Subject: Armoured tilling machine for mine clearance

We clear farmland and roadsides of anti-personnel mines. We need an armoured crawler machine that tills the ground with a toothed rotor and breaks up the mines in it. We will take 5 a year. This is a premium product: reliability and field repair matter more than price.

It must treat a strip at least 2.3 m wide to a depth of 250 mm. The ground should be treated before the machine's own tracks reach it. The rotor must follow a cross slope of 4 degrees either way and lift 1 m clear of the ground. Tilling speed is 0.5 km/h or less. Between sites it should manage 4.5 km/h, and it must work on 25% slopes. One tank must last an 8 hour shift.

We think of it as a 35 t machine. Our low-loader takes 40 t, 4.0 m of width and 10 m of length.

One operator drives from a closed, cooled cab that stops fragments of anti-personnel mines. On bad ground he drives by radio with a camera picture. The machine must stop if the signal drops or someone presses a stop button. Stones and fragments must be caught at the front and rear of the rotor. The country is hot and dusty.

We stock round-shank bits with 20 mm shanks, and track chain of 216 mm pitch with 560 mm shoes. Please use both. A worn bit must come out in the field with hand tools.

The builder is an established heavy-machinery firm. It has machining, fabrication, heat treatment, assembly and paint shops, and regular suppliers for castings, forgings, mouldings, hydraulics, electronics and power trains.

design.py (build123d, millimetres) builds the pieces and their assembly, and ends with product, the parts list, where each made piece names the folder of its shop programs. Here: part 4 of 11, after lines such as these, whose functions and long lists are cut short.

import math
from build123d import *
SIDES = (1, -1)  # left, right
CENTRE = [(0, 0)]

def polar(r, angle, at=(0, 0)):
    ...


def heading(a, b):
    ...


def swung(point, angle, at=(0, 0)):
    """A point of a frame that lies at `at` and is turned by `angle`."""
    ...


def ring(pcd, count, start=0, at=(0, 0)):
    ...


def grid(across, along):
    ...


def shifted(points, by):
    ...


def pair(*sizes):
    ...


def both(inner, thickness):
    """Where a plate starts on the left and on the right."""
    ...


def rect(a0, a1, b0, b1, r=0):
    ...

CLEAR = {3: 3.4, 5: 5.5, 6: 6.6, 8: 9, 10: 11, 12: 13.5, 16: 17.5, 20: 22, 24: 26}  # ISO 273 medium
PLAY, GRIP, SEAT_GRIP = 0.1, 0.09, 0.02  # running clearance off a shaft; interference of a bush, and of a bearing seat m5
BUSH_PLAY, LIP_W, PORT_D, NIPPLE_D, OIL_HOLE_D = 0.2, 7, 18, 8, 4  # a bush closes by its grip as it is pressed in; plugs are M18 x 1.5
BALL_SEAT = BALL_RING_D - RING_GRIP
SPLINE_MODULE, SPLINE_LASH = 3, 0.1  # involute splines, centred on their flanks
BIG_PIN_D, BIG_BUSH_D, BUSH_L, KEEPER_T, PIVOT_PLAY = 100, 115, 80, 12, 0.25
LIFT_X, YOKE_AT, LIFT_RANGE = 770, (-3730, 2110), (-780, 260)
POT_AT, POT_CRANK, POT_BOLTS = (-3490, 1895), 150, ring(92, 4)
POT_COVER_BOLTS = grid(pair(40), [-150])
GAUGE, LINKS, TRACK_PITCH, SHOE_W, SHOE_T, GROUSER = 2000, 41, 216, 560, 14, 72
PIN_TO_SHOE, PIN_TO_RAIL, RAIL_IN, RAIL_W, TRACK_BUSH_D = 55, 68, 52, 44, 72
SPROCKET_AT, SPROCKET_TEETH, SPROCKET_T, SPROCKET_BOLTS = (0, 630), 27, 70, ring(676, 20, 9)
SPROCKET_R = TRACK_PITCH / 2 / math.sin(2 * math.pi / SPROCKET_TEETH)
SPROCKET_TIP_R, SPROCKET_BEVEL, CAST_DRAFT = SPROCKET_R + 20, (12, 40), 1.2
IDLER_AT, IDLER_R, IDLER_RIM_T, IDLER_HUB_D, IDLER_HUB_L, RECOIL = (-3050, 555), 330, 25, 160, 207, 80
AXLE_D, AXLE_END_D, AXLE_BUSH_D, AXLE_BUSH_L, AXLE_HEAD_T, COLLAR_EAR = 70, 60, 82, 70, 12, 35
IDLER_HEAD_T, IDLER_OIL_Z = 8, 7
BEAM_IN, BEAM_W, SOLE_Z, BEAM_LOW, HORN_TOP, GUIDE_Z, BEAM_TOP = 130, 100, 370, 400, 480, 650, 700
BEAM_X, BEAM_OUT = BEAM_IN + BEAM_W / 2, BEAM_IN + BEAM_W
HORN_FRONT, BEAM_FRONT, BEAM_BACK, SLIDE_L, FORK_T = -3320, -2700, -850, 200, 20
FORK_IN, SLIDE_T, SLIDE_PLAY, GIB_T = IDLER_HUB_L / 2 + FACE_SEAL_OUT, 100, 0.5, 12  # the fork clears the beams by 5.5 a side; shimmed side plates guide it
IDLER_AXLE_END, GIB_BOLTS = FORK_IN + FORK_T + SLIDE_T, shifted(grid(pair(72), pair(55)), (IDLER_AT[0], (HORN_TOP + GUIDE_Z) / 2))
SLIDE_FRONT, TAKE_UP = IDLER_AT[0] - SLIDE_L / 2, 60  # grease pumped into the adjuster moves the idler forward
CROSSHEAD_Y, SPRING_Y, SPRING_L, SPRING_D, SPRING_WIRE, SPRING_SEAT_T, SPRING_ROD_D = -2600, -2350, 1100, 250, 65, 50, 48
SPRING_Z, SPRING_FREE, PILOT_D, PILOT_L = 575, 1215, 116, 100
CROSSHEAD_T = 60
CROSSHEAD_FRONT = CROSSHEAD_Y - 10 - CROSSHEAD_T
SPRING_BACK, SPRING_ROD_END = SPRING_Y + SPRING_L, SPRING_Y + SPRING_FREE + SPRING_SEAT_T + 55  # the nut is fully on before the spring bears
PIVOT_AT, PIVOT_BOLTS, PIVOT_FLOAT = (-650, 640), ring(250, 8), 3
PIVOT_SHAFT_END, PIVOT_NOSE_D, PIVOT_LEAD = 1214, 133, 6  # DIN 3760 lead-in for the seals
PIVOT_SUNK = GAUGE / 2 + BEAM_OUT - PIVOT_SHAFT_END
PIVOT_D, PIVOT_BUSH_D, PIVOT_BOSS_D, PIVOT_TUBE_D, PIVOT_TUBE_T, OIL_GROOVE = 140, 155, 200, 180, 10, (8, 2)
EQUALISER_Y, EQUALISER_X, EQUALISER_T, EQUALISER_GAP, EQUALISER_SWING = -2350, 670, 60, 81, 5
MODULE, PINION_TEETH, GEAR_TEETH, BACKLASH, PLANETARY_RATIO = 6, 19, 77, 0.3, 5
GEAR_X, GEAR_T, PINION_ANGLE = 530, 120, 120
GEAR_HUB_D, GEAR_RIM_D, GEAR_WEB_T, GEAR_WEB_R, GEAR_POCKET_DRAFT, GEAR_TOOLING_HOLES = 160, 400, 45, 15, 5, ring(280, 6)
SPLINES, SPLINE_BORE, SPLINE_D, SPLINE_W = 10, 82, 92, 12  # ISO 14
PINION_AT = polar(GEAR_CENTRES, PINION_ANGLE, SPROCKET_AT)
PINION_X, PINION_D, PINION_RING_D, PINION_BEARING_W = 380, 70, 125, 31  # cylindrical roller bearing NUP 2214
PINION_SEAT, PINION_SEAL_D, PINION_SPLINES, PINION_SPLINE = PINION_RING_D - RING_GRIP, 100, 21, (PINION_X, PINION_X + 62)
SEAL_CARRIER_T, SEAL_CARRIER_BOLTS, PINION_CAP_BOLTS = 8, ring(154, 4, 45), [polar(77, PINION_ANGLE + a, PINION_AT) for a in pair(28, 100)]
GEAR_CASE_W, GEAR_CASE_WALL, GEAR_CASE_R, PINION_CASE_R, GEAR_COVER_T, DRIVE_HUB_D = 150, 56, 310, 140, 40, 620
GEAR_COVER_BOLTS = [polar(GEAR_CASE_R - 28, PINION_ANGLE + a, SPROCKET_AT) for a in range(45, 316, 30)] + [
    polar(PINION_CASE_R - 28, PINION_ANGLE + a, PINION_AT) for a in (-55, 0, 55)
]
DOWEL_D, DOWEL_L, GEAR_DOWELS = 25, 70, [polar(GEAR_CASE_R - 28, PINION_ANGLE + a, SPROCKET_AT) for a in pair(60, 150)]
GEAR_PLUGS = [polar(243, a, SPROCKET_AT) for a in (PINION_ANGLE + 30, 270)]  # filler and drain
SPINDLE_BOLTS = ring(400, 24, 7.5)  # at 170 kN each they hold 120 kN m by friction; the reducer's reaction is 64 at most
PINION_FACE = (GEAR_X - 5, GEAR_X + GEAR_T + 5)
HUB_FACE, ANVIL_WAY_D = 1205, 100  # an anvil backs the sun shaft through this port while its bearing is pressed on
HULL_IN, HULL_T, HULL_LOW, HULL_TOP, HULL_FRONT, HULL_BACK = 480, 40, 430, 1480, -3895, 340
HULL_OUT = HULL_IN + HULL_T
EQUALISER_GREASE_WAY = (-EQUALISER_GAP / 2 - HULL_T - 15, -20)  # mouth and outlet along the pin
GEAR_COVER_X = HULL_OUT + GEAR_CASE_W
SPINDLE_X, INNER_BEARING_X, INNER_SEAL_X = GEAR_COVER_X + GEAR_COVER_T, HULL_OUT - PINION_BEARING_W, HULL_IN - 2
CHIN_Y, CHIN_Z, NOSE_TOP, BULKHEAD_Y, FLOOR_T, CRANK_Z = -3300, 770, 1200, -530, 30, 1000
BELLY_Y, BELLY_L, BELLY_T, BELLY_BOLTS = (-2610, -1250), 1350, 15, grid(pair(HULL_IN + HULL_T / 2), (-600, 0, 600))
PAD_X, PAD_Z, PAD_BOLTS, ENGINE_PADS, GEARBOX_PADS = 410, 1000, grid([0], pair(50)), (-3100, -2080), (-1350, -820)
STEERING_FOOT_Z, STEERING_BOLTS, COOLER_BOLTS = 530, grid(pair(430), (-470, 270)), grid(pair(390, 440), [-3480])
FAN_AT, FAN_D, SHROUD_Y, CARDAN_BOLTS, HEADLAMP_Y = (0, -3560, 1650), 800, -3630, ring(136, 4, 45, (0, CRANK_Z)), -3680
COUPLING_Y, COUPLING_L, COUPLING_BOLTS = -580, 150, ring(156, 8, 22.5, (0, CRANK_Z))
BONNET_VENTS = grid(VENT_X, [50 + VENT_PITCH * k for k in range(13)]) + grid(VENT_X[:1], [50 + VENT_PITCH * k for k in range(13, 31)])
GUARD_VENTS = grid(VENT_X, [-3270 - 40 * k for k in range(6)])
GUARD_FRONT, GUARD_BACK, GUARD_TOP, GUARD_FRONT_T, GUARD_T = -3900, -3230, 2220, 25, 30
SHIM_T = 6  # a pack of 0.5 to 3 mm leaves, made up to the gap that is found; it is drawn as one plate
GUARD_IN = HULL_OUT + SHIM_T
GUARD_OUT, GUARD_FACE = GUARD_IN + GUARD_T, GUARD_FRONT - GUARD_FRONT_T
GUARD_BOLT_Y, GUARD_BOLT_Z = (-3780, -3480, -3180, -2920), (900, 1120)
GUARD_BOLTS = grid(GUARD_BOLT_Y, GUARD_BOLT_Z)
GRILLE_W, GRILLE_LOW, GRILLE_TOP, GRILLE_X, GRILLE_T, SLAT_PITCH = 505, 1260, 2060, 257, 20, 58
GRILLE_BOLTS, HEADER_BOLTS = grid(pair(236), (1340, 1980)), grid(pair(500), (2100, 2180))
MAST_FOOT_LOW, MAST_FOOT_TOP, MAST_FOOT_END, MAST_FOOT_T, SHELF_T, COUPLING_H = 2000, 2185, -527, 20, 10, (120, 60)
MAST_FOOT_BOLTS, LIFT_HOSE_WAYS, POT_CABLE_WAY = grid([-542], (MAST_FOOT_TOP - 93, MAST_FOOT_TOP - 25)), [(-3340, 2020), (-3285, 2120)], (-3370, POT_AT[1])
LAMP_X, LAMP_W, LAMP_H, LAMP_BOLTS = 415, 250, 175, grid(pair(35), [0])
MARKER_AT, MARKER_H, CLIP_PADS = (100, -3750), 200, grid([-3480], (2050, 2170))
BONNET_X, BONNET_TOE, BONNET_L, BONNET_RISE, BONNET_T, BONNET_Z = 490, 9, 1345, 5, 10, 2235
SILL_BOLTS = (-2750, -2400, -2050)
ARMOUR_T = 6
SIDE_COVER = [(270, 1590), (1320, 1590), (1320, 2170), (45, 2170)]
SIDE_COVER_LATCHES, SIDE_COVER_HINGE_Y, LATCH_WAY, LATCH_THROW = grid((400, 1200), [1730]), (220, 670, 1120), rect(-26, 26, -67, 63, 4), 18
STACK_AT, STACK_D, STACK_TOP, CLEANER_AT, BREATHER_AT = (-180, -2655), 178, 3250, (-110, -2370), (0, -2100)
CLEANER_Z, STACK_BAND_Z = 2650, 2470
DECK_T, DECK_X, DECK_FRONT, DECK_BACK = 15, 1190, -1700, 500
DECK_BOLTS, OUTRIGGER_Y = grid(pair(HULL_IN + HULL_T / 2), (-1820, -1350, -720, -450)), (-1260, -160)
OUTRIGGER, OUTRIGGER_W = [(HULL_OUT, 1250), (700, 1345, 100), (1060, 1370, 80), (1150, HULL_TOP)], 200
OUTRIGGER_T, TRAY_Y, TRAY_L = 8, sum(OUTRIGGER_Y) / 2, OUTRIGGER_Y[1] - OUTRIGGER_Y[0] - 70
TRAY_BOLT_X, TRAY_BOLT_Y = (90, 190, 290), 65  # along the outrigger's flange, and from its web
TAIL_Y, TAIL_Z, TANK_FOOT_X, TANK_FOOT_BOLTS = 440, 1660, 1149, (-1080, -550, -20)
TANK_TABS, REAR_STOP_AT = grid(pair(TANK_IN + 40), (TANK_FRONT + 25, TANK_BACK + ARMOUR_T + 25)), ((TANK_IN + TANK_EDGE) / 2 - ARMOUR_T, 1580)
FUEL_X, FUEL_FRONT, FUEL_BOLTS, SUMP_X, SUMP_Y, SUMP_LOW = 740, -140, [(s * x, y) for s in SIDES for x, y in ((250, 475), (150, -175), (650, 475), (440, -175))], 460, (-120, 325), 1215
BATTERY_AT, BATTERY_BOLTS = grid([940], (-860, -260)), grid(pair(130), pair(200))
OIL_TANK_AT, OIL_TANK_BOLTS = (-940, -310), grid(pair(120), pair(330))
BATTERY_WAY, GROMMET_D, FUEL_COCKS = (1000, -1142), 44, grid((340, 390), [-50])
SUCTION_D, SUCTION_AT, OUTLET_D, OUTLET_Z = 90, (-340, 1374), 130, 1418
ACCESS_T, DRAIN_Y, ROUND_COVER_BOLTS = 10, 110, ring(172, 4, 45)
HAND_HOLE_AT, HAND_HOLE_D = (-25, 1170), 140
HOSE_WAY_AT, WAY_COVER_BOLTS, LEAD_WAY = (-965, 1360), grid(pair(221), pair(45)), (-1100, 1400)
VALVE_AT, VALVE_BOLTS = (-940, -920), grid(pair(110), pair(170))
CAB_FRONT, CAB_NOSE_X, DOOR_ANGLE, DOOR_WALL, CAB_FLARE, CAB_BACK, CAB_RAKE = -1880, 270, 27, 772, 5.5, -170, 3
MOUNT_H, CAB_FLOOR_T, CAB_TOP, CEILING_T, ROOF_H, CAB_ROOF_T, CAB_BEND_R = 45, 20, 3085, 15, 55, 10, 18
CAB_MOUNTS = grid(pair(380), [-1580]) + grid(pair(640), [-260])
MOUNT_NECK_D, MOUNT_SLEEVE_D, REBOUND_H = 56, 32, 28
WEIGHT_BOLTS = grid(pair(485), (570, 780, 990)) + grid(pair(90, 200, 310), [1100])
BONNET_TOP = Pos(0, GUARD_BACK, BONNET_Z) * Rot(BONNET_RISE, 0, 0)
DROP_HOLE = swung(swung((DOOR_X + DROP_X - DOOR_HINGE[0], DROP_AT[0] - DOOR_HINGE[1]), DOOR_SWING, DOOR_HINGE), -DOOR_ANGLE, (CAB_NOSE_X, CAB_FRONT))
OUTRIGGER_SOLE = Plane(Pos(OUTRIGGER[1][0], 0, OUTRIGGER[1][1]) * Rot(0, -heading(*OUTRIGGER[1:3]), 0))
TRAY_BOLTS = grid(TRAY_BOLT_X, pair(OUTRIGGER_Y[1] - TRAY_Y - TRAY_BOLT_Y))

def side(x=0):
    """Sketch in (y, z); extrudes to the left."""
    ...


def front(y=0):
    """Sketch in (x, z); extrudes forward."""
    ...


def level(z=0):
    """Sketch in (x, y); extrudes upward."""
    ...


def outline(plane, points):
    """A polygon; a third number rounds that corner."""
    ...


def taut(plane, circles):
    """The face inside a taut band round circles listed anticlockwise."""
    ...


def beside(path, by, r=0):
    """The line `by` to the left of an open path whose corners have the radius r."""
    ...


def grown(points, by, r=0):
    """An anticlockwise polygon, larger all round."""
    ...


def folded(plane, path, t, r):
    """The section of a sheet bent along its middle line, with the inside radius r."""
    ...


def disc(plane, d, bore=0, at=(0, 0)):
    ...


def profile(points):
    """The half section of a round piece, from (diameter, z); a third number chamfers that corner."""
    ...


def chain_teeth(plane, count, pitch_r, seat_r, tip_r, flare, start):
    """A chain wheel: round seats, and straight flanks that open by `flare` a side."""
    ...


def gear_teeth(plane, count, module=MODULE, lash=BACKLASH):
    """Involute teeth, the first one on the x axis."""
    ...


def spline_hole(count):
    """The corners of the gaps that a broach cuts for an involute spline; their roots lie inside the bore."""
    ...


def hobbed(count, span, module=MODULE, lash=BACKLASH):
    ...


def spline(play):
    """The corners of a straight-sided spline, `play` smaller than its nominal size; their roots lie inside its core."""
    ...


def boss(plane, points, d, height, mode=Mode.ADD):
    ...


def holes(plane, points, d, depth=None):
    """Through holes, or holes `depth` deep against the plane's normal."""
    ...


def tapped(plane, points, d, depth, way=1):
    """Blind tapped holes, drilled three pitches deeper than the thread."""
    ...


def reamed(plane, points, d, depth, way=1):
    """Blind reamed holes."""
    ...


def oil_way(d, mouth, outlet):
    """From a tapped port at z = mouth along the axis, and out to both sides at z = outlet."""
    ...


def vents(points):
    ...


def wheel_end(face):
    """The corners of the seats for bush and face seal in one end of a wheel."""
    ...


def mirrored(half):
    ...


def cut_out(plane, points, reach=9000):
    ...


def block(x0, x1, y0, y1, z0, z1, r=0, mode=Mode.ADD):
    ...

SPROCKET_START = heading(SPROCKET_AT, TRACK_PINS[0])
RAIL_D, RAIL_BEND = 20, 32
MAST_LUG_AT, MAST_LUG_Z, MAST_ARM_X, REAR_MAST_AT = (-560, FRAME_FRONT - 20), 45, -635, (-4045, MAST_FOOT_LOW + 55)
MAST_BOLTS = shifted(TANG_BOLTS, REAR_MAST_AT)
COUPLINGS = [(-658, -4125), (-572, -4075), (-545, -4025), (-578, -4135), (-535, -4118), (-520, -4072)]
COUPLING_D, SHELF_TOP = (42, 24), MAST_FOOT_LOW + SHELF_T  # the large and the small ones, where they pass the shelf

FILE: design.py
def make_idler_hub():
    with BuildPart() as piece:
        revolve(profile(mirrored([*wheel_end(IDLER_HUB_L / 2), (IDLER_HUB_D, IDLER_HUB_L / 2, 2)])))
    return piece.part


def make_idler_axle():
    with BuildPart() as piece:
        end, top = IDLER_AXLE_END, IDLER_AXLE_END + IDLER_HEAD_T
        revolve(profile([(0, -end), (AXLE_D - BUSH_PLAY, -end, 2), (AXLE_D - BUSH_PLAY, end), (90, end), (90, top, 2), (0, top)]))
        tapped(level(-end), CENTRE, 20, 40, -1)
        oil_way(PORT_D, top, IDLER_OIL_Z)
    return piece.part


def make_idler_slide():
    with BuildPart() as piece:
        block(0, SLIDE_T, SLIDE_FRONT, SLIDE_FRONT + SLIDE_L, HORN_TOP + SLIDE_PLAY, GUIDE_Z - SLIDE_PLAY)  # top and bottom are milled on the welded fork
        holes(side(), [IDLER_AT], AXLE_D)
        tapped(side(SLIDE_T), GIB_BOLTS, 16, 36)
    return piece.part


def make_idler_side_plate():
    with BuildPart() as piece:
        extrude(outline(side(SLIDE_T + SHIM_T), rect(SLIDE_FRONT, SLIDE_FRONT + SLIDE_L, HORN_TOP - 40, GUIDE_Z + 40, 15)), GIB_T)
        holes(side(), [IDLER_AT], 100)
        holes(side(), GIB_BOLTS, CLEAR[16])
    return piece.part


def make_idler_shim():
    with BuildPart() as piece:
        extrude(outline(side(SLIDE_T), rect(SLIDE_FRONT, SLIDE_FRONT + SLIDE_L, HORN_TOP + 4, GUIDE_Z - 4, 10)), SHIM_T)
        holes(side(), [IDLER_AT], 100)
        holes(side(), GIB_BOLTS, CLEAR[16])
    return piece.part


def make_idler_fork_arm():
    with BuildPart() as piece:
        extrude(outline(side(), rect(SLIDE_FRONT + 10, CROSSHEAD_Y, IDLER_AT[1] - 90, BEAM_TOP - 10, 10)), FORK_T)
        holes(side(), [IDLER_AT], AXLE_D + 2)
    return piece.part


def make_idler_crosshead():
    with BuildPart() as piece:
        block(-FORK_IN, FORK_IN, CROSSHEAD_FRONT, CROSSHEAD_FRONT + CROSSHEAD_T, SPRING_Z - 90, SPRING_Z + 90)
        holes(front(), [(0, SPRING_Z)], CLEAR[20])
    return piece.part


def make_track_adjuster():
    with BuildPart() as piece:
        stop = SPRING_BACK - PILOT_L - RECOIL
        revolve(profile([(0, CROSSHEAD_Y - 10), (90, CROSSHEAD_Y - 10), (90, CROSSHEAD_Y + 50), (140, CROSSHEAD_Y + 50), (140, SPRING_Y - 40), (SPRING_D, SPRING_Y - 40), (SPRING_D, SPRING_Y),
                         (PILOT_D, SPRING_Y), (PILOT_D, SPRING_Y + PILOT_L, 5), (80, SPRING_Y + PILOT_L), (80, stop), (SPRING_ROD_D, stop), (SPRING_ROD_D, SPRING_ROD_END, 3), (0, SPRING_ROD_END)]))
        tapped(level(CROSSHEAD_Y - 10), CENTRE, 20, 40, -1)
    return piece.part


def make_spring_nut():
    with BuildPart() as piece:
        extrude(outline(level(), ring(86.6, 6)), 48)  # it cages the spring, so that the track is not under its preload
        holes(level(), CENTRE, SPRING_ROD_D)
    return piece.part


def make_recoil_spring():
    with BuildPart() as piece:
        extrude(disc(level(), SPRING_D, SPRING_D - 2 * SPRING_WIRE), SPRING_L)  # 245 kN as fitted, 415 kN at the end of the recoil
    return piece.part


def make_pivot_shaft():
    with BuildPart() as piece:
        revolve(profile(mirrored([(0, PIVOT_SHAFT_END), (PIVOT_NOSE_D, PIVOT_SHAFT_END), (PIVOT_D - PIVOT_PLAY, PIVOT_SHAFT_END - PIVOT_LEAD)])))
        for s in SIDES:
            tapped(level(s * PIVOT_SHAFT_END), CENTRE, 20, 45, s)
    return piece.part


def make_pivot_bush():
    with BuildPart() as piece:
        revolve(profile([(PIVOT_D, 0), (PIVOT_BUSH_D + GRIP, 0, 1), (PIVOT_BUSH_D + GRIP, BUSH_L, 1), (PIVOT_D, BUSH_L, 1)]))
        cut_out(level(), rect(0, PIVOT_D / 2 + OIL_GROOVE[1], -OIL_GROOVE[0] / 2, OIL_GROOVE[0] / 2))
    return piece.part


def make_pivot_keeper():
    with BuildPart() as piece:
        rim, spigot = PIVOT_BUSH_D + 15, PIVOT_NOSE_D - 3
        revolve(profile([(CLEAR[20], -PIVOT_SUNK), (spigot, -PIVOT_SUNK, 1), (spigot, 0.5), (rim, 0.5, 1), (rim, 20, 1), (60, 20, 1), (60, 20 - PIVOT_SUNK), (CLEAR[20], 20 - PIVOT_SUNK)]))
    return piece.part


def make_pivot_boss_blank():
    with BuildPart() as piece:
        end, spigot, rough = GAUGE / 2 - BEAM_OUT - PIVOT_FLOAT, PIVOT_BOSS_D - 0.4, PIVOT_D - 10
        revolve(profile([(rough, HULL_IN, 7), (spigot, HULL_IN, 2), (spigot, HULL_OUT), (260, HULL_OUT), (260, HULL_OUT + 30), (190, end - 60), (190, end, 2), (rough, end, 7)]))
    return piece.part


def make_pivot_boss():
    with BuildPart() as piece:
        add(make_pivot_boss_blank())
        holes(level(), CENTRE, PIVOT_D)  # both bosses are bored in line on the welded hull
    return piece.part


def make_pivot_cross_plate():
    with BuildPart() as piece:
        block(-HULL_IN, HULL_IN, PIVOT_AT[0] - 125, PIVOT_AT[0] - 105, HULL_LOW + 20, 735)
    return piece.part


def make_equaliser_bar():
    with BuildPart() as piece:
        extrude(taut(front(), [(-EQUALISER_X, 0, 80), (0, -20, 115), (EQUALISER_X, 0, 80), (0, 20, 115)]), EQUALISER_T / 2, both=True)
        holes(front(), CENTRE, BIG_BUSH_D)
        holes(front(), grid(pair(EQUALISER_X), [0]), BALL_SEAT)
    return piece.part


def make_equaliser_pin():
    with BuildPart() as piece:
        end = EQUALISER_GAP / 2 + HULL_T
        revolve(profile([(0, -end - 15), (124, -end - 15, 2), (124, -end), (BIG_PIN_D - PIVOT_PLAY, -end), (BIG_PIN_D - PIVOT_PLAY, end, 2), (0, end)]))
        tapped(level(end), CENTRE, 20, 40)
        oil_way(NIPPLE_D, *EQUALISER_GREASE_WAY)
    return piece.part


# ---------------------------------------------------------------- final drives and power train
def make_gear_case_ring():
    with BuildPart() as piece:
        extrude(taut(side(), [(*SPROCKET_AT, GEAR_CASE_R), (*PINION_AT, PINION_CASE_R)]), GEAR_CASE_W / 2, both=True)
        extrude(taut(side(), [(*SPROCKET_AT, GEAR_CASE_R - GEAR_CASE_WALL), (*PINION_AT, PINION_CASE_R - GEAR_CASE_WALL)]), GEAR_CASE_W, both=True, mode=Mode.SUBTRACT)
        tapped(side(GEAR_CASE_W / 2), GEAR_COVER_BOLTS, 20, 38)
        reamed(side(GEAR_CASE_W / 2), GEAR_DOWELS, DOWEL_D, DOWEL_L / 2)  # face and dowel holes are cut on the welded hull, in one setting with its bearing seats
    return piece.part


def make_gear_case_cover():
    with BuildPart() as piece:
        extrude(taut(side(), [(*SPROCKET_AT, GEAR_CASE_R), (*PINION_AT, PINION_CASE_R)]), GEAR_COVER_T)  # both faces are closed with liquid gasket
        holes(side(), GEAR_COVER_BOLTS, CLEAR[20])
        holes(side(), shifted(SPINDLE_BOLTS, SPROCKET_AT), CLEAR[20])
        holes(side(), [SPROCKET_AT], 200)
        holes(side(), GEAR_PLUGS, PORT_D)
        holes(side(), [PINION_AT], PINION_SEAT)
        holes(side(), GEAR_DOWELS, DOWEL_D + PLAY / 2)
        holes(side(), PINION_CAP_BOLTS, 10)
    return piece.part


def make_dowel():
    with BuildPart() as piece:
        revolve(profile(mirrored([(0, DOWEL_L / 2), (DOWEL_D + SEAT_GRIP, DOWEL_L / 2, 1.5)])))
    return piece.part


def make_pinion_spacer():
    with BuildPart() as piece:
        foot = GEAR_COVER_X + PINION_BEARING_W + 0.3
        revolve(profile([(PINION_SEAL_D, foot), (PINION_SEAT + GRIP, foot, 0.5), (PINION_SEAT + GRIP, SPINDLE_X), (PINION_SEAL_D, SPINDLE_X, 0.5)]))
    return piece.part


def make_pinion_cap():
    with BuildPart() as piece:
        extrude(disc(side(), 184, at=PINION_AT), KEEPER_T)
        holes(side(), [SPROCKET_AT], 450)
        holes(side(), PINION_CAP_BOLTS, CLEAR[10])
    return piece.part


def make_seal_carrier():
    with BuildPart() as piece:
        back = HULL_IN - SEAL_CARRIER_T
        revolve(profile([(80, back), (176, back, 1), (176, HULL_IN), (PINION_SEAT - PLAY, HULL_IN), (PINION_SEAT - PLAY, INNER_BEARING_X, 1), (PINION_SEAL_D, INNER_BEARING_X, 1),
                         (PINION_SEAL_D, INNER_SEAL_X), (80, INNER_SEAL_X)]))  # the inner bearing is pressed home against its spigot
        holes(level(), SEAL_CARRIER_BOLTS, CLEAR[8])
    return piece.part


def make_bore_plug():
    with BuildPart() as piece:
        extrude(disc(level(), PINION_SEAL_D), 8)
    return piece.part


def make_pinion_blank():
    with BuildPart() as piece:
        end, tip, d, splined = GEAR_COVER_X + PINION_BEARING_W, MODULE * (PINION_TEETH + 2), PINION_D + SEAT_GRIP, SPLINE_MODULE * (PINION_SPLINES + 2)
        revolve(profile([(0, PINION_X), (splined, PINION_X, 2), (splined, PINION_SPLINE[1]), (55, PINION_SPLINE[1]), (55, INNER_SEAL_X - 10), (d, INNER_SEAL_X - 10, 0.5), (d, HULL_OUT), (84, HULL_OUT),
                         (84, PINION_FACE[0]), (tip, PINION_FACE[0]), (tip, PINION_FACE[1]), (84, PINION_FACE[1]), (84, GEAR_COVER_X), (d, GEAR_COVER_X), (d, end, 1), (0, end)]))
    return piece.part


def make_pinion_shaft():
    with BuildPart() as piece:
        add(make_pinion_blank())
        hobbed(PINION_TEETH, PINION_FACE)
        hobbed(PINION_SPLINES, PINION_SPLINE, SPLINE_MODULE, SPLINE_LASH)  # its teeth are crowned
    return piece.part


def make_pinion_bearing_inner_ring():
    with BuildPart() as piece:
        extrude(disc(level(), 88, PINION_D), PINION_BEARING_W)
        extrude(disc(level(5), 113, 88), PINION_BEARING_W - 10)
    return piece.part


def make_pinion_bearing_outer_ring():
    with BuildPart() as piece:
        extrude(disc(level(), PINION_RING_D, 108), PINION_BEARING_W)
        boss(level(5 - PLAY), CENTRE, 113 + 2 * PLAY, PINION_BEARING_W - 10 + 2 * PLAY, Mode.SUBTRACT)
    return piece.part


def make_bull_gear_pockets():
    """What is left out on each side of the web, about the gear's middle plane."""
    with BuildPart() as piece:
        floor, lean = GEAR_WEB_T / 2, GEAR_T / 2 * math.tan(math.radians(GEAR_POCKET_DRAFT))
        hub, rim, top = GEAR_HUB_D / 2, GEAR_RIM_D / 2, floor + GEAR_T / 2
        revolve(outline(front(), [(hub + lean, floor, GEAR_WEB_R), (rim - lean, floor, GEAR_WEB_R), (rim, top), (hub, top)]))
        mirror(about=Plane.XY)
    return piece.part


def make_bull_gear():
    with BuildPart() as piece:
        extrude(gear_teeth(level(GEAR_X), GEAR_TEETH), GEAR_T)
        add(Pos(0, 0, GEAR_X + GEAR_T / 2) * make_bull_gear_pockets(), mode=Mode.SUBTRACT)
        holes(level(), CENTRE, SPLINE_BORE)
        cut_out(level(), spline(0))
        holes(level(), GEAR_TOOLING_HOLES, CLEAR[6])
    return piece.part


def make_gear_spacer():
    with BuildPart() as piece:
        extrude(disc(level(HULL_OUT), 100, PINION_D + 0.2), GEAR_X - HULL_OUT)
    return piece.part


def make_drive_spindle():
    with BuildPart() as piece:
        revolve(profile([(110.2, SPINDLE_X - 30), (199.9, SPINDLE_X - 30, 2), (199.9, SPINDLE_X), (445, SPINDLE_X), (445, SPINDLE_X + 30), (370, SPINDLE_X + 30), (370, 930), (430, 930), (430, 1050),
                         (110.2, 1050), (110.2, 1000.2), (160.2, 1000.2), (160.2, 949.8), (110.2, 949.8)]))
        holes(level(SPINDLE_X + 30), SPINDLE_BOLTS, 20, 30)
    return piece.part


def make_drive_hub():
    with BuildPart() as piece:
        seat = (GAUGE - SPROCKET_T) / 2
        revolve(profile([(370.4, 880), (DRIVE_HUB_D - 40, 880), (DRIVE_HUB_D, seat - 35), (720, seat - 35), (720, seat), (DRIVE_HUB_D, seat), (DRIVE_HUB_D, 1170, 12), (550, 1170), (540, 1190), (300, 1190),
                         (280, HUB_FACE), (0, HUB_FACE), (0, 1150), (430.4, 1150), (430.4, 1100), (380, 1100), (380, 1050.2), (430.4, 1050.2), (430.4, 929.8), (370.4, 929.8)]))
        holes(level(), SPROCKET_BOLTS, 20)
        extrude([outline(level(1190), ring(30, 6, at=p)) for p in ring(470, 12)], 11)
        extrude(taut(level(1190), [(0, 0, 130), (170, 0, 30)]), 12)  # boss of the drain plug
        extrude(outline(level(1202), ring(30, 6, at=(170, 0))), 3)
        holes(level(), CENTRE, ANVIL_WAY_D)
        tapped(level(HUB_FACE), ROUND_COVER_BOLTS, 12, 22)
    return piece.part


def make_sun_shaft():
    with BuildPart() as piece:
        revolve(profile([(0, INNER_BEARING_X), (PINION_D + SEAT_GRIP, INNER_BEARING_X, 1), (PINION_D + SEAT_GRIP, GEAR_X + 2), (SPLINE_BORE - PLAY, GEAR_X + 2, 1), (SPLINE_BORE - PLAY, GEAR_X + GEAR_T),
                         (110, GEAR_X + GEAR_T), (110, 950), (160, 950), (160, 1000), (110, 1000), (110, 1149), (0, 1149)]))
        extrude(outline(level(GEAR_X + 5), spline(PLAY)), GEAR_T - 5)
    return piece.part


def make_sprocket_casting():
    with BuildPart() as piece:
        half, (wide, high) = SPROCKET_T / 2, SPROCKET_BEVEL
        teeth = chain_teeth(level(), SPROCKET_TEETH, SPROCKET_R, TRACK_BUSH_D / 2 + 0.15, SPROCKET_TIP_R, 28, SPROCKET_START)
        extrude(teeth, half, taper=CAST_DRAFT)
        mirror(about=Plane.XY)
        revolve(profile(mirrored([(0, half + 1), (2 * (SPROCKET_TIP_R - high - high / wide), half + 1), (2 * (SPROCKET_TIP_R + high / wide), half - wide - 1)])), mode=Mode.INTERSECT)
    return piece.part


def make_sprocket():
    with BuildPart() as piece:
        add(make_sprocket_casting())
        holes(level(), CENTRE, DRIVE_HUB_D + 2)
        holes(level(), SPROCKET_BOLTS, CLEAR[20])
    return piece.part


def make_steering_unit():
    with BuildPart() as piece:
        extrude(taut(side(-455), [(*PINION_AT, 280), (-420, 520, 0), (220, 520, 0)]), 910)
        block(-465, 465, -505, 305, HULL_LOW + FLOOR_T, STEERING_FOOT_Z, 20)
        boss(level(1100), [(200, -260)], 200, 250)  # steering motor
        block(-260, -60, -330, -190, 1100, 1230, 10)  # brake and steering valves
        boss(front(COUPLING_Y + COUPLING_L), [(0, CRANK_Z)], 186, -130)  # input flange
        tapped(front(COUPLING_Y + COUPLING_L), COUPLING_BOLTS, 12, 26)
        for s in SIDES:
            boss(side(s * 455), [PINION_AT], 130.2, -s * 110, Mode.SUBTRACT)
            boss(side(s * 370.2), [PINION_AT], 300.2, -s * 70.4, Mode.SUBTRACT)
        holes(level(), STEERING_BOLTS, CLEAR[24])
    return piece.part


def make_steering_output():
    with BuildPart() as piece:
        revolve(profile([(0, 300), (300, 300), (300, 370), (130, 370), (130, 462), (60, 462, 1), (60, PINION_X - 2), (0, PINION_X - 2)]))
        extrude(outline(level(PINION_X - 2), spline_hole(PINION_SPLINES)), 90, mode=Mode.SUBTRACT)  # a floating sleeve takes up 1.5 mm of offset; it is drawn as one with its shaft
    return piece.part


def make_transmission():
    with BuildPart() as piece:
        boss(front(BULKHEAD_Y - 60), [(0, CRANK_Z)], 500, 560)
        boss(front(-1150), [(0, CRANK_Z)], 580, 300)
        boss(front(-1450), [(0, CRANK_Z)], 170, 70)
        boss(front(COUPLING_Y), [(0, CRANK_Z)], 186, 20)  # output flange
        tapped(front(COUPLING_Y), COUPLING_BOLTS, 12, 26, -1)
        block(-150, 150, -1080, -700, CRANK_Z + 180, CRANK_Z + 330, 12)  # clutch valves
        tapped(front(-1520), CARDAN_BOLTS, 12, 26)
        for y in GEARBOX_PADS:
            block(-455, 455, y - 85, y + 85, PAD_Z, PAD_Z + 40, 12)
            holes(level(), [p for x in pair(PAD_X) for p in shifted(PAD_BOLTS, (x, y))], CLEAR[20])
    return piece.part


def make_drive_shaft():
    with BuildPart() as piece:
        revolve(profile([(0, 0), (165, 0), (165, 20), (100, 20), (100, 100), (70, 110), (70, 270), (100, 280), (100, 360), (165, 360), (165, 380), (0, 380)]))
        holes(level(), shifted(CARDAN_BOLTS, (0, -CRANK_Z)), CLEAR[12])
    return piece.part


def make_output_coupling():
    with BuildPart() as piece:
        end = COUPLING_L / 2
        revolve(profile(mirrored([(0, end), (186, end), (186, end - 20), (120, end - 20), (120, 15, 3), (90, 15)])))
        holes(level(), shifted(COUPLING_BOLTS, (0, -CRANK_Z)), CLEAR[12])
    return piece.part


def make_engine():
    with BuildPart() as piece:
        extrude(outline(front(-2100), [(-170, 810), (170, 810), (240, 980), (240, 1250), (160, 1350), (160, 1780, 30), (-160, 1780, 30), (-160, 1350), (-240, 1250), (-240, 980)]), 1100)
        extrude(taut(front(-1960), [(0, CRANK_Z, 280), (0, 1290, 150)]), 140)  # SAE 1 flywheel housing and pump drive
        boss(front(-1900), [(0, CRANK_Z)], 170, 60)
        boss(front(-3200), [(0, CRANK_Z), (0, 1450)], 240, 60)
        for k in range(6):
            block(-120, 120, -3180 + 180 * k, -3020 + 180 * k, 1780, 1860, 25)
        boss(front(-2920), [(260, 1400)], 210, 260)  # alternator
        boss(front(-2100), [(290, 1160)], 130, 330)  # starter
        boss(front(-2200), [(-195, 1660), (195, 1660)], 100, 900)  # manifolds
        boss(front(-2520), [(-230, 1790)], 220, 260)  # turbocharger
        boss(front(-2500), [(-170, 2010)], 260, 600)  # muffler
        boss(level(2100), [STACK_AT], 130, 230)  # it blows into the stack, which draws air from under the bonnet
        boss(front(-2050), [(-20, 1995)], 310, 420)  # air cleaner
        boss(level(2100), [CLEANER_AT], 110, 260)  # the lip that seals it in the bonnet is left out
        block(155, 215, -2780, -2480, 1370, 1570, 8)  # engine controller
        tapped(front(-1900), CARDAN_BOLTS, 12, 26, -1)
        tapped(front(-1960), ring(220, 4, 45, (0, 1290)), 16, 30, -1)
        for y in ENGINE_PADS:
            block(-455, 455, y - 85, y + 85, PAD_Z, PAD_Z + 40, 12)
            holes(level(), [p for x in pair(PAD_X) for p in shifted(PAD_BOLTS, (x, y))], CLEAR[20])
    return piece.part


def make_hydraulic_pumps():
    with BuildPart() as piece:
        extrude(outline(level(), rect(-100, 100, -100, 100, 15)), 20)
        boss(level(20), CENTRE, 180, 440)
        for z in (130, 330):
            block(-130, 130, -50, 50, z, z + 100, 10)
        holes(level(), ring(220, 4, 45), CLEAR[16])
    return piece.part


def make_cooling_pack():
    with BuildPart() as piece:
        block(-465, 465, -3840, -3455, NOSE_TOP, NOSE_TOP + 20)
        block(-465, 465, -3840, SHROUD_Y, NOSE_TOP + 20, 1990)
        block(-390, 390, -3840, SHROUD_Y, 1990, 2130)
        for k in range(-14, 15):
            block(30 * k - 6, 30 * k + 6, -3840, -3825, 1290, 1970, mode=Mode.SUBTRACT)
        block(-460, 460, -3680, SHROUD_Y - 5, NOSE_TOP + 25, 1985, mode=Mode.SUBTRACT)  # the shroud spreads the air over the whole core
        block(-385, 385, -3680, SHROUD_Y - 5, 1985, 2125, mode=Mode.SUBTRACT)
        boss(front(-3510), [FAN_AT[::2]], FAN_D + 30, 125)
        boss(front(-3510), [FAN_AT[::2]], FAN_D + 16, 125, Mode.SUBTRACT)
        boss(front(-3600), [FAN_AT[::2]], 160, 80)
        boss(front(-3600), [FAN_AT[::2]], 40.2, 30, Mode.SUBTRACT)
        boss(front(-3619.8), [FAN_AT[::2]], 90.2, 40.4, Mode.SUBTRACT)
        holes(level(NOSE_TOP + 20), COOLER_BOLTS, CLEAR[16], 20)
    return piece.part


def make_fan():
    with BuildPart() as piece:
        revolve(profile([(0, -100), (90, -100), (90, -60), (40, -60), (40, -30), (200, -30), (200, 30), (0, 30)]))
        add([Rot(0, 0, 60 * k) * Pos(240, 0, 0) * Rot(25, 0, 0) * Box(330, 110, 6, mode=Mode.PRIVATE) for k in range(6)])
        boss(level(-100), CENTRE, FAN_D, 200, Mode.INTERSECT)
    return piece.part


# ---------------------------------------------------------------- main frame
def make_hull_side():
    with BuildPart() as piece:
        extrude(outline(side(), [(HULL_FRONT, NOSE_TOP), (HULL_FRONT, CHIN_Z), (CHIN_Y, HULL_LOW), (HULL_BACK, HULL_LOW), (HULL_BACK, HULL_TOP), (GUARD_BACK, HULL_TOP), (GUARD_BACK - 100, NOSE_TOP, 60)]), HULL_T)
        boss(side(), [SPROCKET_AT], 2 * GEAR_CASE_R + 30, HULL_T)
        holes(side(), [PINION_AT, SPROCKET_AT], PINION_SEAT)
        holes(side(), shifted(SEAL_CARRIER_BOLTS, SPROCKET_AT) + [swung(p, PINION_ANGLE, PINION_AT) for p in SEAL_CARRIER_BOLTS], 8)
        holes(side(), [HAND_HOLE_AT], HAND_HOLE_D)  # hand hole for the fuel cocks
        holes(side(), [PIVOT_AT], PIVOT_BOSS_D)
        cut_out(side(), rect(EQUALISER_Y - 45, EQUALISER_Y + 45, PIVOT_AT[1] - 150, PIVOT_AT[1] + 150, 12))
        cut_out(side(), shifted(rect(-195, 195, -85, 85, 25), HOSE_WAY_AT))  # hose and cable way
        holes(side(), [SUCTION_AT], SUCTION_D + 20)
        holes(side(), shifted(ROUND_COVER_BOLTS, HAND_HOLE_AT) + shifted(WAY_COVER_BOLTS, HOSE_WAY_AT) + shifted(ROUND_COVER_BOLTS, SUCTION_AT), 12)
        holes(side(), GUARD_BOLTS, 24)
        tapped(level(HULL_TOP), grid([HULL_T / 2], [y for x, y in DECK_BOLTS if x > 0] + list(SILL_BOLTS)), 16, 32)
        tapped(level(HULL_LOW), [(HULL_T / 2, y + dy) for y in BELLY_Y for x, dy in BELLY_BOLTS if x > 0], 16, 32, -1)
    return piece.part


def make_hull_back():
    with BuildPart() as piece:
        block(-HULL_OUT, HULL_OUT, HULL_BACK, HULL_BACK + HULL_T, HULL_LOW, HULL_TOP)
        holes(front(), WEIGHT_BOLTS, 24)
    return piece.part


def make_hull_floor():
    with BuildPart() as piece:
        block(-HULL_IN, HULL_IN, BULKHEAD_Y - FLOOR_T, HULL_BACK, HULL_LOW, HULL_LOW + FLOOR_T)
        holes(level(), STEERING_BOLTS, 24)
    return piece.part


def make_hull_bulkhead():
    with BuildPart() as piece:
        block(-HULL_IN, HULL_IN, BULKHEAD_Y - FLOOR_T, BULKHEAD_Y, HULL_LOW + FLOOR_T, NOSE_TOP)
        cut_out(front(), rect(-120, 120, CRANK_Z - 120, 2 * NOSE_TOP, 110))
    return piece.part


def make_hull_nose():
    with BuildPart() as piece:
        block(-HULL_IN, HULL_IN, HULL_FRONT, HULL_FRONT + HULL_T, CHIN_Z + 30, NOSE_TOP - FLOOR_T)
    return piece.part


def make_hull_chin():
    with BuildPart() as piece:
        block(-HULL_IN, HULL_IN, 0, 680, 0, 20)
    return piece.part


def make_cooler_shelf():
    with BuildPart() as piece:
        block(-HULL_IN, HULL_IN, HULL_FRONT, -3450, NOSE_TOP - FLOOR_T, NOSE_TOP)
        holes(level(), COOLER_BOLTS, 16)
    return piece.part


def make_saddle_plate():
    with BuildPart() as piece:
        block(-HULL_IN, HULL_IN, 0, HULL_T, HULL_LOW + 20, 790)
        holes(front(), [(0, PIVOT_AT[1])], BIG_PIN_D)
    return piece.part


def make_mounting_pad():
    with BuildPart() as piece:
        block(PAD_X - HULL_IN, HULL_IN - PAD_X, -100, 100, PAD_Z - 50, PAD_Z)
        holes(level(), PAD_BOLTS, 20)
    return piece.part


def make_belly_guard():
    with BuildPart() as piece:
        block(-HULL_OUT - 10, HULL_OUT + 10, -BELLY_L / 2, BELLY_L / 2, HULL_LOW - BELLY_T, HULL_LOW, 20)
        holes(level(), BELLY_BOLTS, CLEAR[16])
        holes(level(), [(0, DRAIN_Y)], 100)  # for the grease gun and the drain hose
        holes(level(), shifted(ROUND_COVER_BOLTS, (0, DRAIN_Y)), 12)
    return piece.part


def make_round_cover():
    with BuildPart() as piece:
        extrude(disc(level(), 208), ACCESS_T)
        holes(level(), ROUND_COVER_BOLTS, CLEAR[12])
    return piece.part


def make_cable_way_cover():
    with BuildPart() as piece:
        extrude(outline(side(), rect(-245, 245, -105, 105, 20)), ACCESS_T)
        holes(side(), WAY_COVER_BOLTS, CLEAR[12])
        holes(side(), [(LEAD_WAY[0] - HOSE_WAY_AT[0], LEAD_WAY[1] - HOSE_WAY_AT[1])], GROMMET_D)
    return piece.part


def make_outrigger(edge=OUTRIGGER):
    with BuildPart() as piece:
        extrude(outline(front(), [*edge, (HULL_OUT, HULL_TOP)]), HULL_T / 2, both=True)
    return piece.part


def make_outrigger_flange():
    with BuildPart() as piece:
        edge = [polar(40, heading(*OUTRIGGER[1:3]), OUTRIGGER[1]), *OUTRIGGER[2:]]
        extrude(folded(front(), beside(edge, -OUTRIGGER_T / 2), OUTRIGGER_T, OUTRIGGER[2][2]), OUTRIGGER_W / 2, both=True)
        holes(OUTRIGGER_SOLE, grid(TRAY_BOLT_X, pair(TRAY_BOLT_Y)), 10)
    return piece.part

def make_hose_tray():
    with BuildPart() as piece:
        edge = [polar(2, heading(*OUTRIGGER[:2]), OUTRIGGER[0]), *OUTRIGGER[1:3], polar(90, heading(*OUTRIGGER[2:]), OUTRIGGER[2])]
        extrude(folded(front(), beside(edge, -OUTRIGGER_T - ARMOUR_T / 2), ARMOUR_T, CAB_BEND_R), TRAY_L / 2, both=True)  # with deck and outriggers it boxes the hoses in above the right track
        holes(OUTRIGGER_SOLE, TRAY_BOLTS, CLEAR[10])
    return piece.part


def make_deck():
    with BuildPart() as piece:
        half = [(HULL_OUT + 40, CAB_FRONT), (DECK_X, DECK_FRONT, 40), (DECK_X, DECK_BACK, 30)]
        extrude(outline(level(HULL_TOP), half + [(-p[0], *p[1:]) for p in half[::-1]]), DECK_T)
        cut_out(level(), rect(-SUMP_X - 15, SUMP_X + 15, SUMP_Y[0] - 12, SUMP_Y[1] + 12, 8))
        cut_out(level(), rect(-300, 300, -1400, -400, 60))  # service opening
        cut_out(level(), shifted(rect(-90, 90, -145, 145, 15), VALVE_AT))  # hose way
        holes(level(), [(OIL_TANK_AT[0], SUCTION_AT[0])], OUTLET_D + 20)
        holes(level(), [BATTERY_WAY], GROMMET_D)
        holes(level(), grid(pair(DROP_HOLE[0]), DROP_HOLE[1:]), 22)  # drop bolts
        holes(level(), DECK_BOLTS, CLEAR[16])
        holes(level(), CAB_MOUNTS, MOUNT_NECK_D)
        holes(level(), grid(pair(TANK_FOOT_X), TANK_FOOT_BOLTS) + TANK_TABS, CLEAR[12])
        holes(level(), FUEL_BOLTS + [p for at in BATTERY_AT for p in shifted(BATTERY_BOLTS, at)] + shifted(OIL_TANK_BOLTS, OIL_TANK_AT) + shifted(VALVE_BOLTS, VALVE_AT), 12)
    return piece.part


def make_deck_valance():
    with BuildPart() as piece:
        extrude(outline(side(), [(DECK_FRONT + 30, HULL_TOP), (DECK_FRONT + 30, HULL_TOP - 15), (-1400, HULL_TOP - 45), (50, HULL_TOP - 45), (330, HULL_TOP - 75), (DECK_BACK - 30, HULL_TOP - 75), (DECK_BACK - 30, HULL_TOP)]), 10)
    return piece.part


def make_cab_sill():
    with BuildPart() as piece:
        block(-4, 4, 50, DOOR_WALL - 30, 0, MOUNT_H + 15)  # it hides the gap under the cab and stands clear of its floor
    return piece.part


# ---------------------------------------------------------------- radiator guard and bonnet
def make_left_guard_side():
    with BuildPart() as piece:
        extrude(outline(side(), [(GUARD_FRONT, GUARD_TOP), (GUARD_FRONT, CHIN_Z), (-2840, CHIN_Z, 40), (-2840, NOSE_TOP, 60), (GUARD_BACK, GUARD_TOP)]), GUARD_T)
        holes(side(), [YOKE_AT], 170)
        holes(side(), GUARD_BOLTS, CLEAR[24])
        holes(side(), shifted(POT_BOLTS, POT_AT), 8)
        holes(side(), shifted(POT_COVER_BOLTS, POT_AT), 12)
        holes(side(), [*LIFT_HOSE_WAYS, POT_CABLE_WAY], GROMMET_D)
    return piece.part


def make_right_guard_side():
    with BuildPart() as piece:
        add(make_left_guard_side())
        cut_out(side(), rect(-3580, -3340, 1275, 1450, 40))  # hoses of the rotor unit
    return piece.part


def make_guard_front():
    with BuildPart() as piece:
        extrude(outline(front(GUARD_FRONT), rect(-GUARD_OUT - 4, GUARD_OUT + 4, CHIN_Z, GUARD_TOP, 15)), GUARD_FRONT_T)
        for x in pair(GRILLE_X):
            cut_out(front(), rect(x - 218, x + 218, GRILLE_LOW + 25, GRILLE_TOP - 20, 15))
            holes(front(), shifted(GRILLE_BOLTS, (x, 0)), 12)
        holes(front(), HEADER_BOLTS + MAST_FOOT_BOLTS, 12)
    return piece.part


def make_guard_shim():
    with BuildPart() as piece:
        extrude(outline(side(), rect(-60, 60, GUARD_BOLT_Z[0] - 60, GUARD_BOLT_Z[1] + 60, 10)), SHIM_T)
        holes(side(), grid([0], GUARD_BOLT_Z), CLEAR[24])
    return piece.part


def make_guard_top():
    with BuildPart() as piece:
        block(-GUARD_IN, GUARD_IN, GUARD_FRONT, GUARD_BACK, GUARD_TOP - 20, GUARD_TOP)
        for x in pair(LAMP_X):
            holes(level(), shifted(LAMP_BOLTS, (x, HEADLAMP_Y)), 10)
            holes(level(), [(x, HEADLAMP_Y + 50)], 22)
        vents(GUARD_VENTS)
    return piece.part


def make_clip_pad():
    with BuildPart() as piece:
        block(-18, 18, -18, 18, 0, 15)
        holes(level(), CENTRE, 10)
    return piece.part


def make_marker_post():
    with BuildPart() as piece:
        boss(level(), CENTRE, RAIL_D, MARKER_H)
    return piece.part


def make_guard_header():
    with BuildPart() as piece:
        extrude(outline(front(GUARD_FACE), rect(-525, 525, GRILLE_TOP + 8, GUARD_TOP - 4, 10)), GRILLE_T)
        holes(front(), HEADER_BOLTS, CLEAR[12])
    return piece.part


def make_grille():
    with BuildPart() as piece:
        extrude(outline(front(), rect(-GRILLE_W / 2, GRILLE_W / 2, GRILLE_LOW, GRILLE_TOP, 10)), GRILLE_T / 2, both=True)
        rows = [GRILLE_LOW + 38 + SLAT_PITCH * k for k in range(13)]
        top = rows[-1] + 37
        slots = [rect(x, x + 208, z, z + 37, 4) for x, z in grid(both(10, 208), rows[:-2])]
        for z in rows[-2:]:  # the top rows end at the hand hole and at the corner brace
            slots += [rect(-125, -10, z, z + 37, 4), [(10, z, 4), (110 + top - z, z, 4), (73 + top - z, z + 37, 4), (10, z + 37, 4)]]
        slots += [rect(-218, -145, rows[-2], top, 14), [(218, top - 80, 4), (218, top, 4), (138, top, 4)]]
        extrude([outline(front(), slot) for slot in slots], GRILLE_T, both=True, mode=Mode.SUBTRACT)
        holes(front(), GRILLE_BOLTS, CLEAR[12])
    return piece.part


def make_mast_bracket():
    with BuildPart() as piece:
        x, y = MAST_ARM_X + MAST_FOOT_T / 2, GUARD_FACE - MAST_FOOT_T / 2
        extrude(folded(level(SHELF_TOP), [(x, REAR_MAST_AT[0] - 30), (x, y), (MAST_FOOT_END, y)], MAST_FOOT_T, MAST_FOOT_T), MAST_FOOT_TOP - SHELF_TOP)
        holes(front(), MAST_FOOT_BOLTS, CLEAR[12])
        holes(side(), MAST_BOLTS, 16)
    return piece.part


def make_coupling_shelf():
    with BuildPart() as piece:
        root = GUARD_FACE - 2
        extrude(outline(level(MAST_FOOT_LOW), [(MAST_ARM_X - 5, root), (-696, -4160, 25), (-497, -4160, 25), (-497, -4040, 30), (MAST_FOOT_END - 10, root - MAST_FOOT_T), (MAST_FOOT_END - 10, root)]), SHELF_T)
        holes(level(), COUPLINGS[:2], COUPLING_D[0])
        holes(level(), COUPLINGS[2:], COUPLING_D[1])
    return piece.part


def make_hose_coupling(size):
    """A weld-in bulkhead union with the nut and ferrule of its hose."""
    d, high = COUPLING_D[size], COUPLING_H[size]
    with BuildPart() as piece:
        revolve(profile([(0, -45), (d, -45, 2), (d, 0), (d + 8, 0), (d + 8, 12), (d - 4, 12), (d - 4, 0.45 * high), (d + 10, 0.45 * high, 2), (d + 10, high, 2), (0, high)]))
        extrude(outline(level(0.15 * high + 3), ring(d + 14, 6)), 0.18 * high)
    return piece.part


def make_lamp_hood():
    with BuildPart() as piece:
        extrude(folded(front(), [(-LAMP_W / 2, 0), (-LAMP_W / 2, LAMP_H), (LAMP_W / 2, LAMP_H), (LAMP_W / 2, 0)], 8, 12), 280, dir=(0, 1, 0))
        cut_out(side(), [(280, 0), (300, 0), (300, LAMP_H + 20), (215, LAMP_H + 20), (215, LAMP_H - 30)])
    return piece.part


def make_lamp_grille():
    with BuildPart() as piece:
        extrude(outline(front(), [(-LAMP_W / 2 - 4, 0), (LAMP_W / 2 + 4, 0), (LAMP_W / 2 + 4, LAMP_H + 4, 20), (-LAMP_W / 2 - 4, LAMP_H + 4, 20)]), 8)
        for k in range(4):
            cut_out(front(), rect(-100, 100, 22 + 37 * k, 46 + 37 * k, 6))
        holes(front(), grid(pair(114), (45, 135)), CLEAR[10])
    return piece.part


def make_work_lamp():
    with BuildPart() as piece:
        block(-50, 50, -170, 18, 0, 6, 6)
        block(-20, 20, -170, -145, 6, 40)
        extrude(outline(front(-135), rect(-80, 80, 30, 145, 25)), 85)
        holes(level(), LAMP_BOLTS, CLEAR[10])
    return piece.part


def make_rear_lamp():
    with BuildPart() as piece:
        block(-50, 50, -60, 18, 0, 6, 6)
        block(-15, 15, -60, -35, 6, 100)
        extrude(outline(front(-25), rect(-55, 55, 90, 165, 20)), 65)
        holes(level(), LAMP_BOLTS, CLEAR[10])
    return piece.part


def make_bonnet_side():
    with BuildPart() as piece:
        rise = math.tan(math.radians(BONNET_RISE)) * math.cos(math.radians(BONNET_TOE))
        extrude(outline(side(), [(0, HULL_TOP + BONNET_T), (BONNET_L, HULL_TOP + BONNET_T), (BONNET_L, BONNET_Z + rise * BONNET_L), (0, BONNET_Z)]), BONNET_T / 2, both=True)
        cut_out(side(), grown(SIDE_COVER, -45, 30))
    return piece.part


def make_bonnet_sill():
    with BuildPart() as piece:
        tail = polar(BONNET_L, 90 + BONNET_TOE, (BONNET_X, GUARD_BACK))
        extrude(outline(level(), [(BONNET_X - 25, GUARD_BACK), (HULL_OUT - 1, GUARD_BACK), (HULL_OUT - 1, tail[1]), (tail[0] - 25, tail[1])]), BONNET_T / 2, both=True)
        holes(level(), grid([HULL_IN + HULL_T / 2], SILL_BOLTS), CLEAR[16])
    return piece.part


def make_bonnet_top():
    with BuildPart() as piece:
        tail = polar(BONNET_L + 2, 90 + BONNET_TOE, (BONNET_X + 15, 0))
        extrude(outline(level(), [(-BONNET_X - 15, 2, 10), (BONNET_X + 15, 2, 10), (*tail, 10), (-tail[0], tail[1], 10)]), BONNET_T)
        for at, d in ((STACK_AT, 150), (CLEANER_AT, 120), (BREATHER_AT, 90)):
            holes(level(), shifted([at], (0, 2 - GUARD_BACK)), d)
        vents(BONNET_VENTS)
    return piece.part


def make_engine_side_cover():
    with BuildPart() as piece:
        extrude(outline(side(), grown(SIDE_COVER, 0, 12)), ARMOUR_T / 2, both=True)
        for at in SIDE_COVER_LATCHES:
            cut_out(side(), shifted(LATCH_WAY, at))
    return piece.part


def make_stand_pipe(at, d, top):
    """An upright tube whose foot is mitred to the bonnet."""
    with BuildPart() as piece:
        extrude(disc(level(GUARD_TOP), d, d - 10, at), top - GUARD_TOP)
        split(bisect_by=Plane(BONNET_TOP).offset(BONNET_T))
    return piece.part


def make_exhaust_stack():
    return make_stand_pipe(STACK_AT, STACK_D, STACK_TOP)


def make_intake_pipe():
    return make_stand_pipe(CLEANER_AT, 152, CLEANER_Z)


def make_breather_pipe():
    return make_stand_pipe(BREATHER_AT, 127, CLEANER_Z)
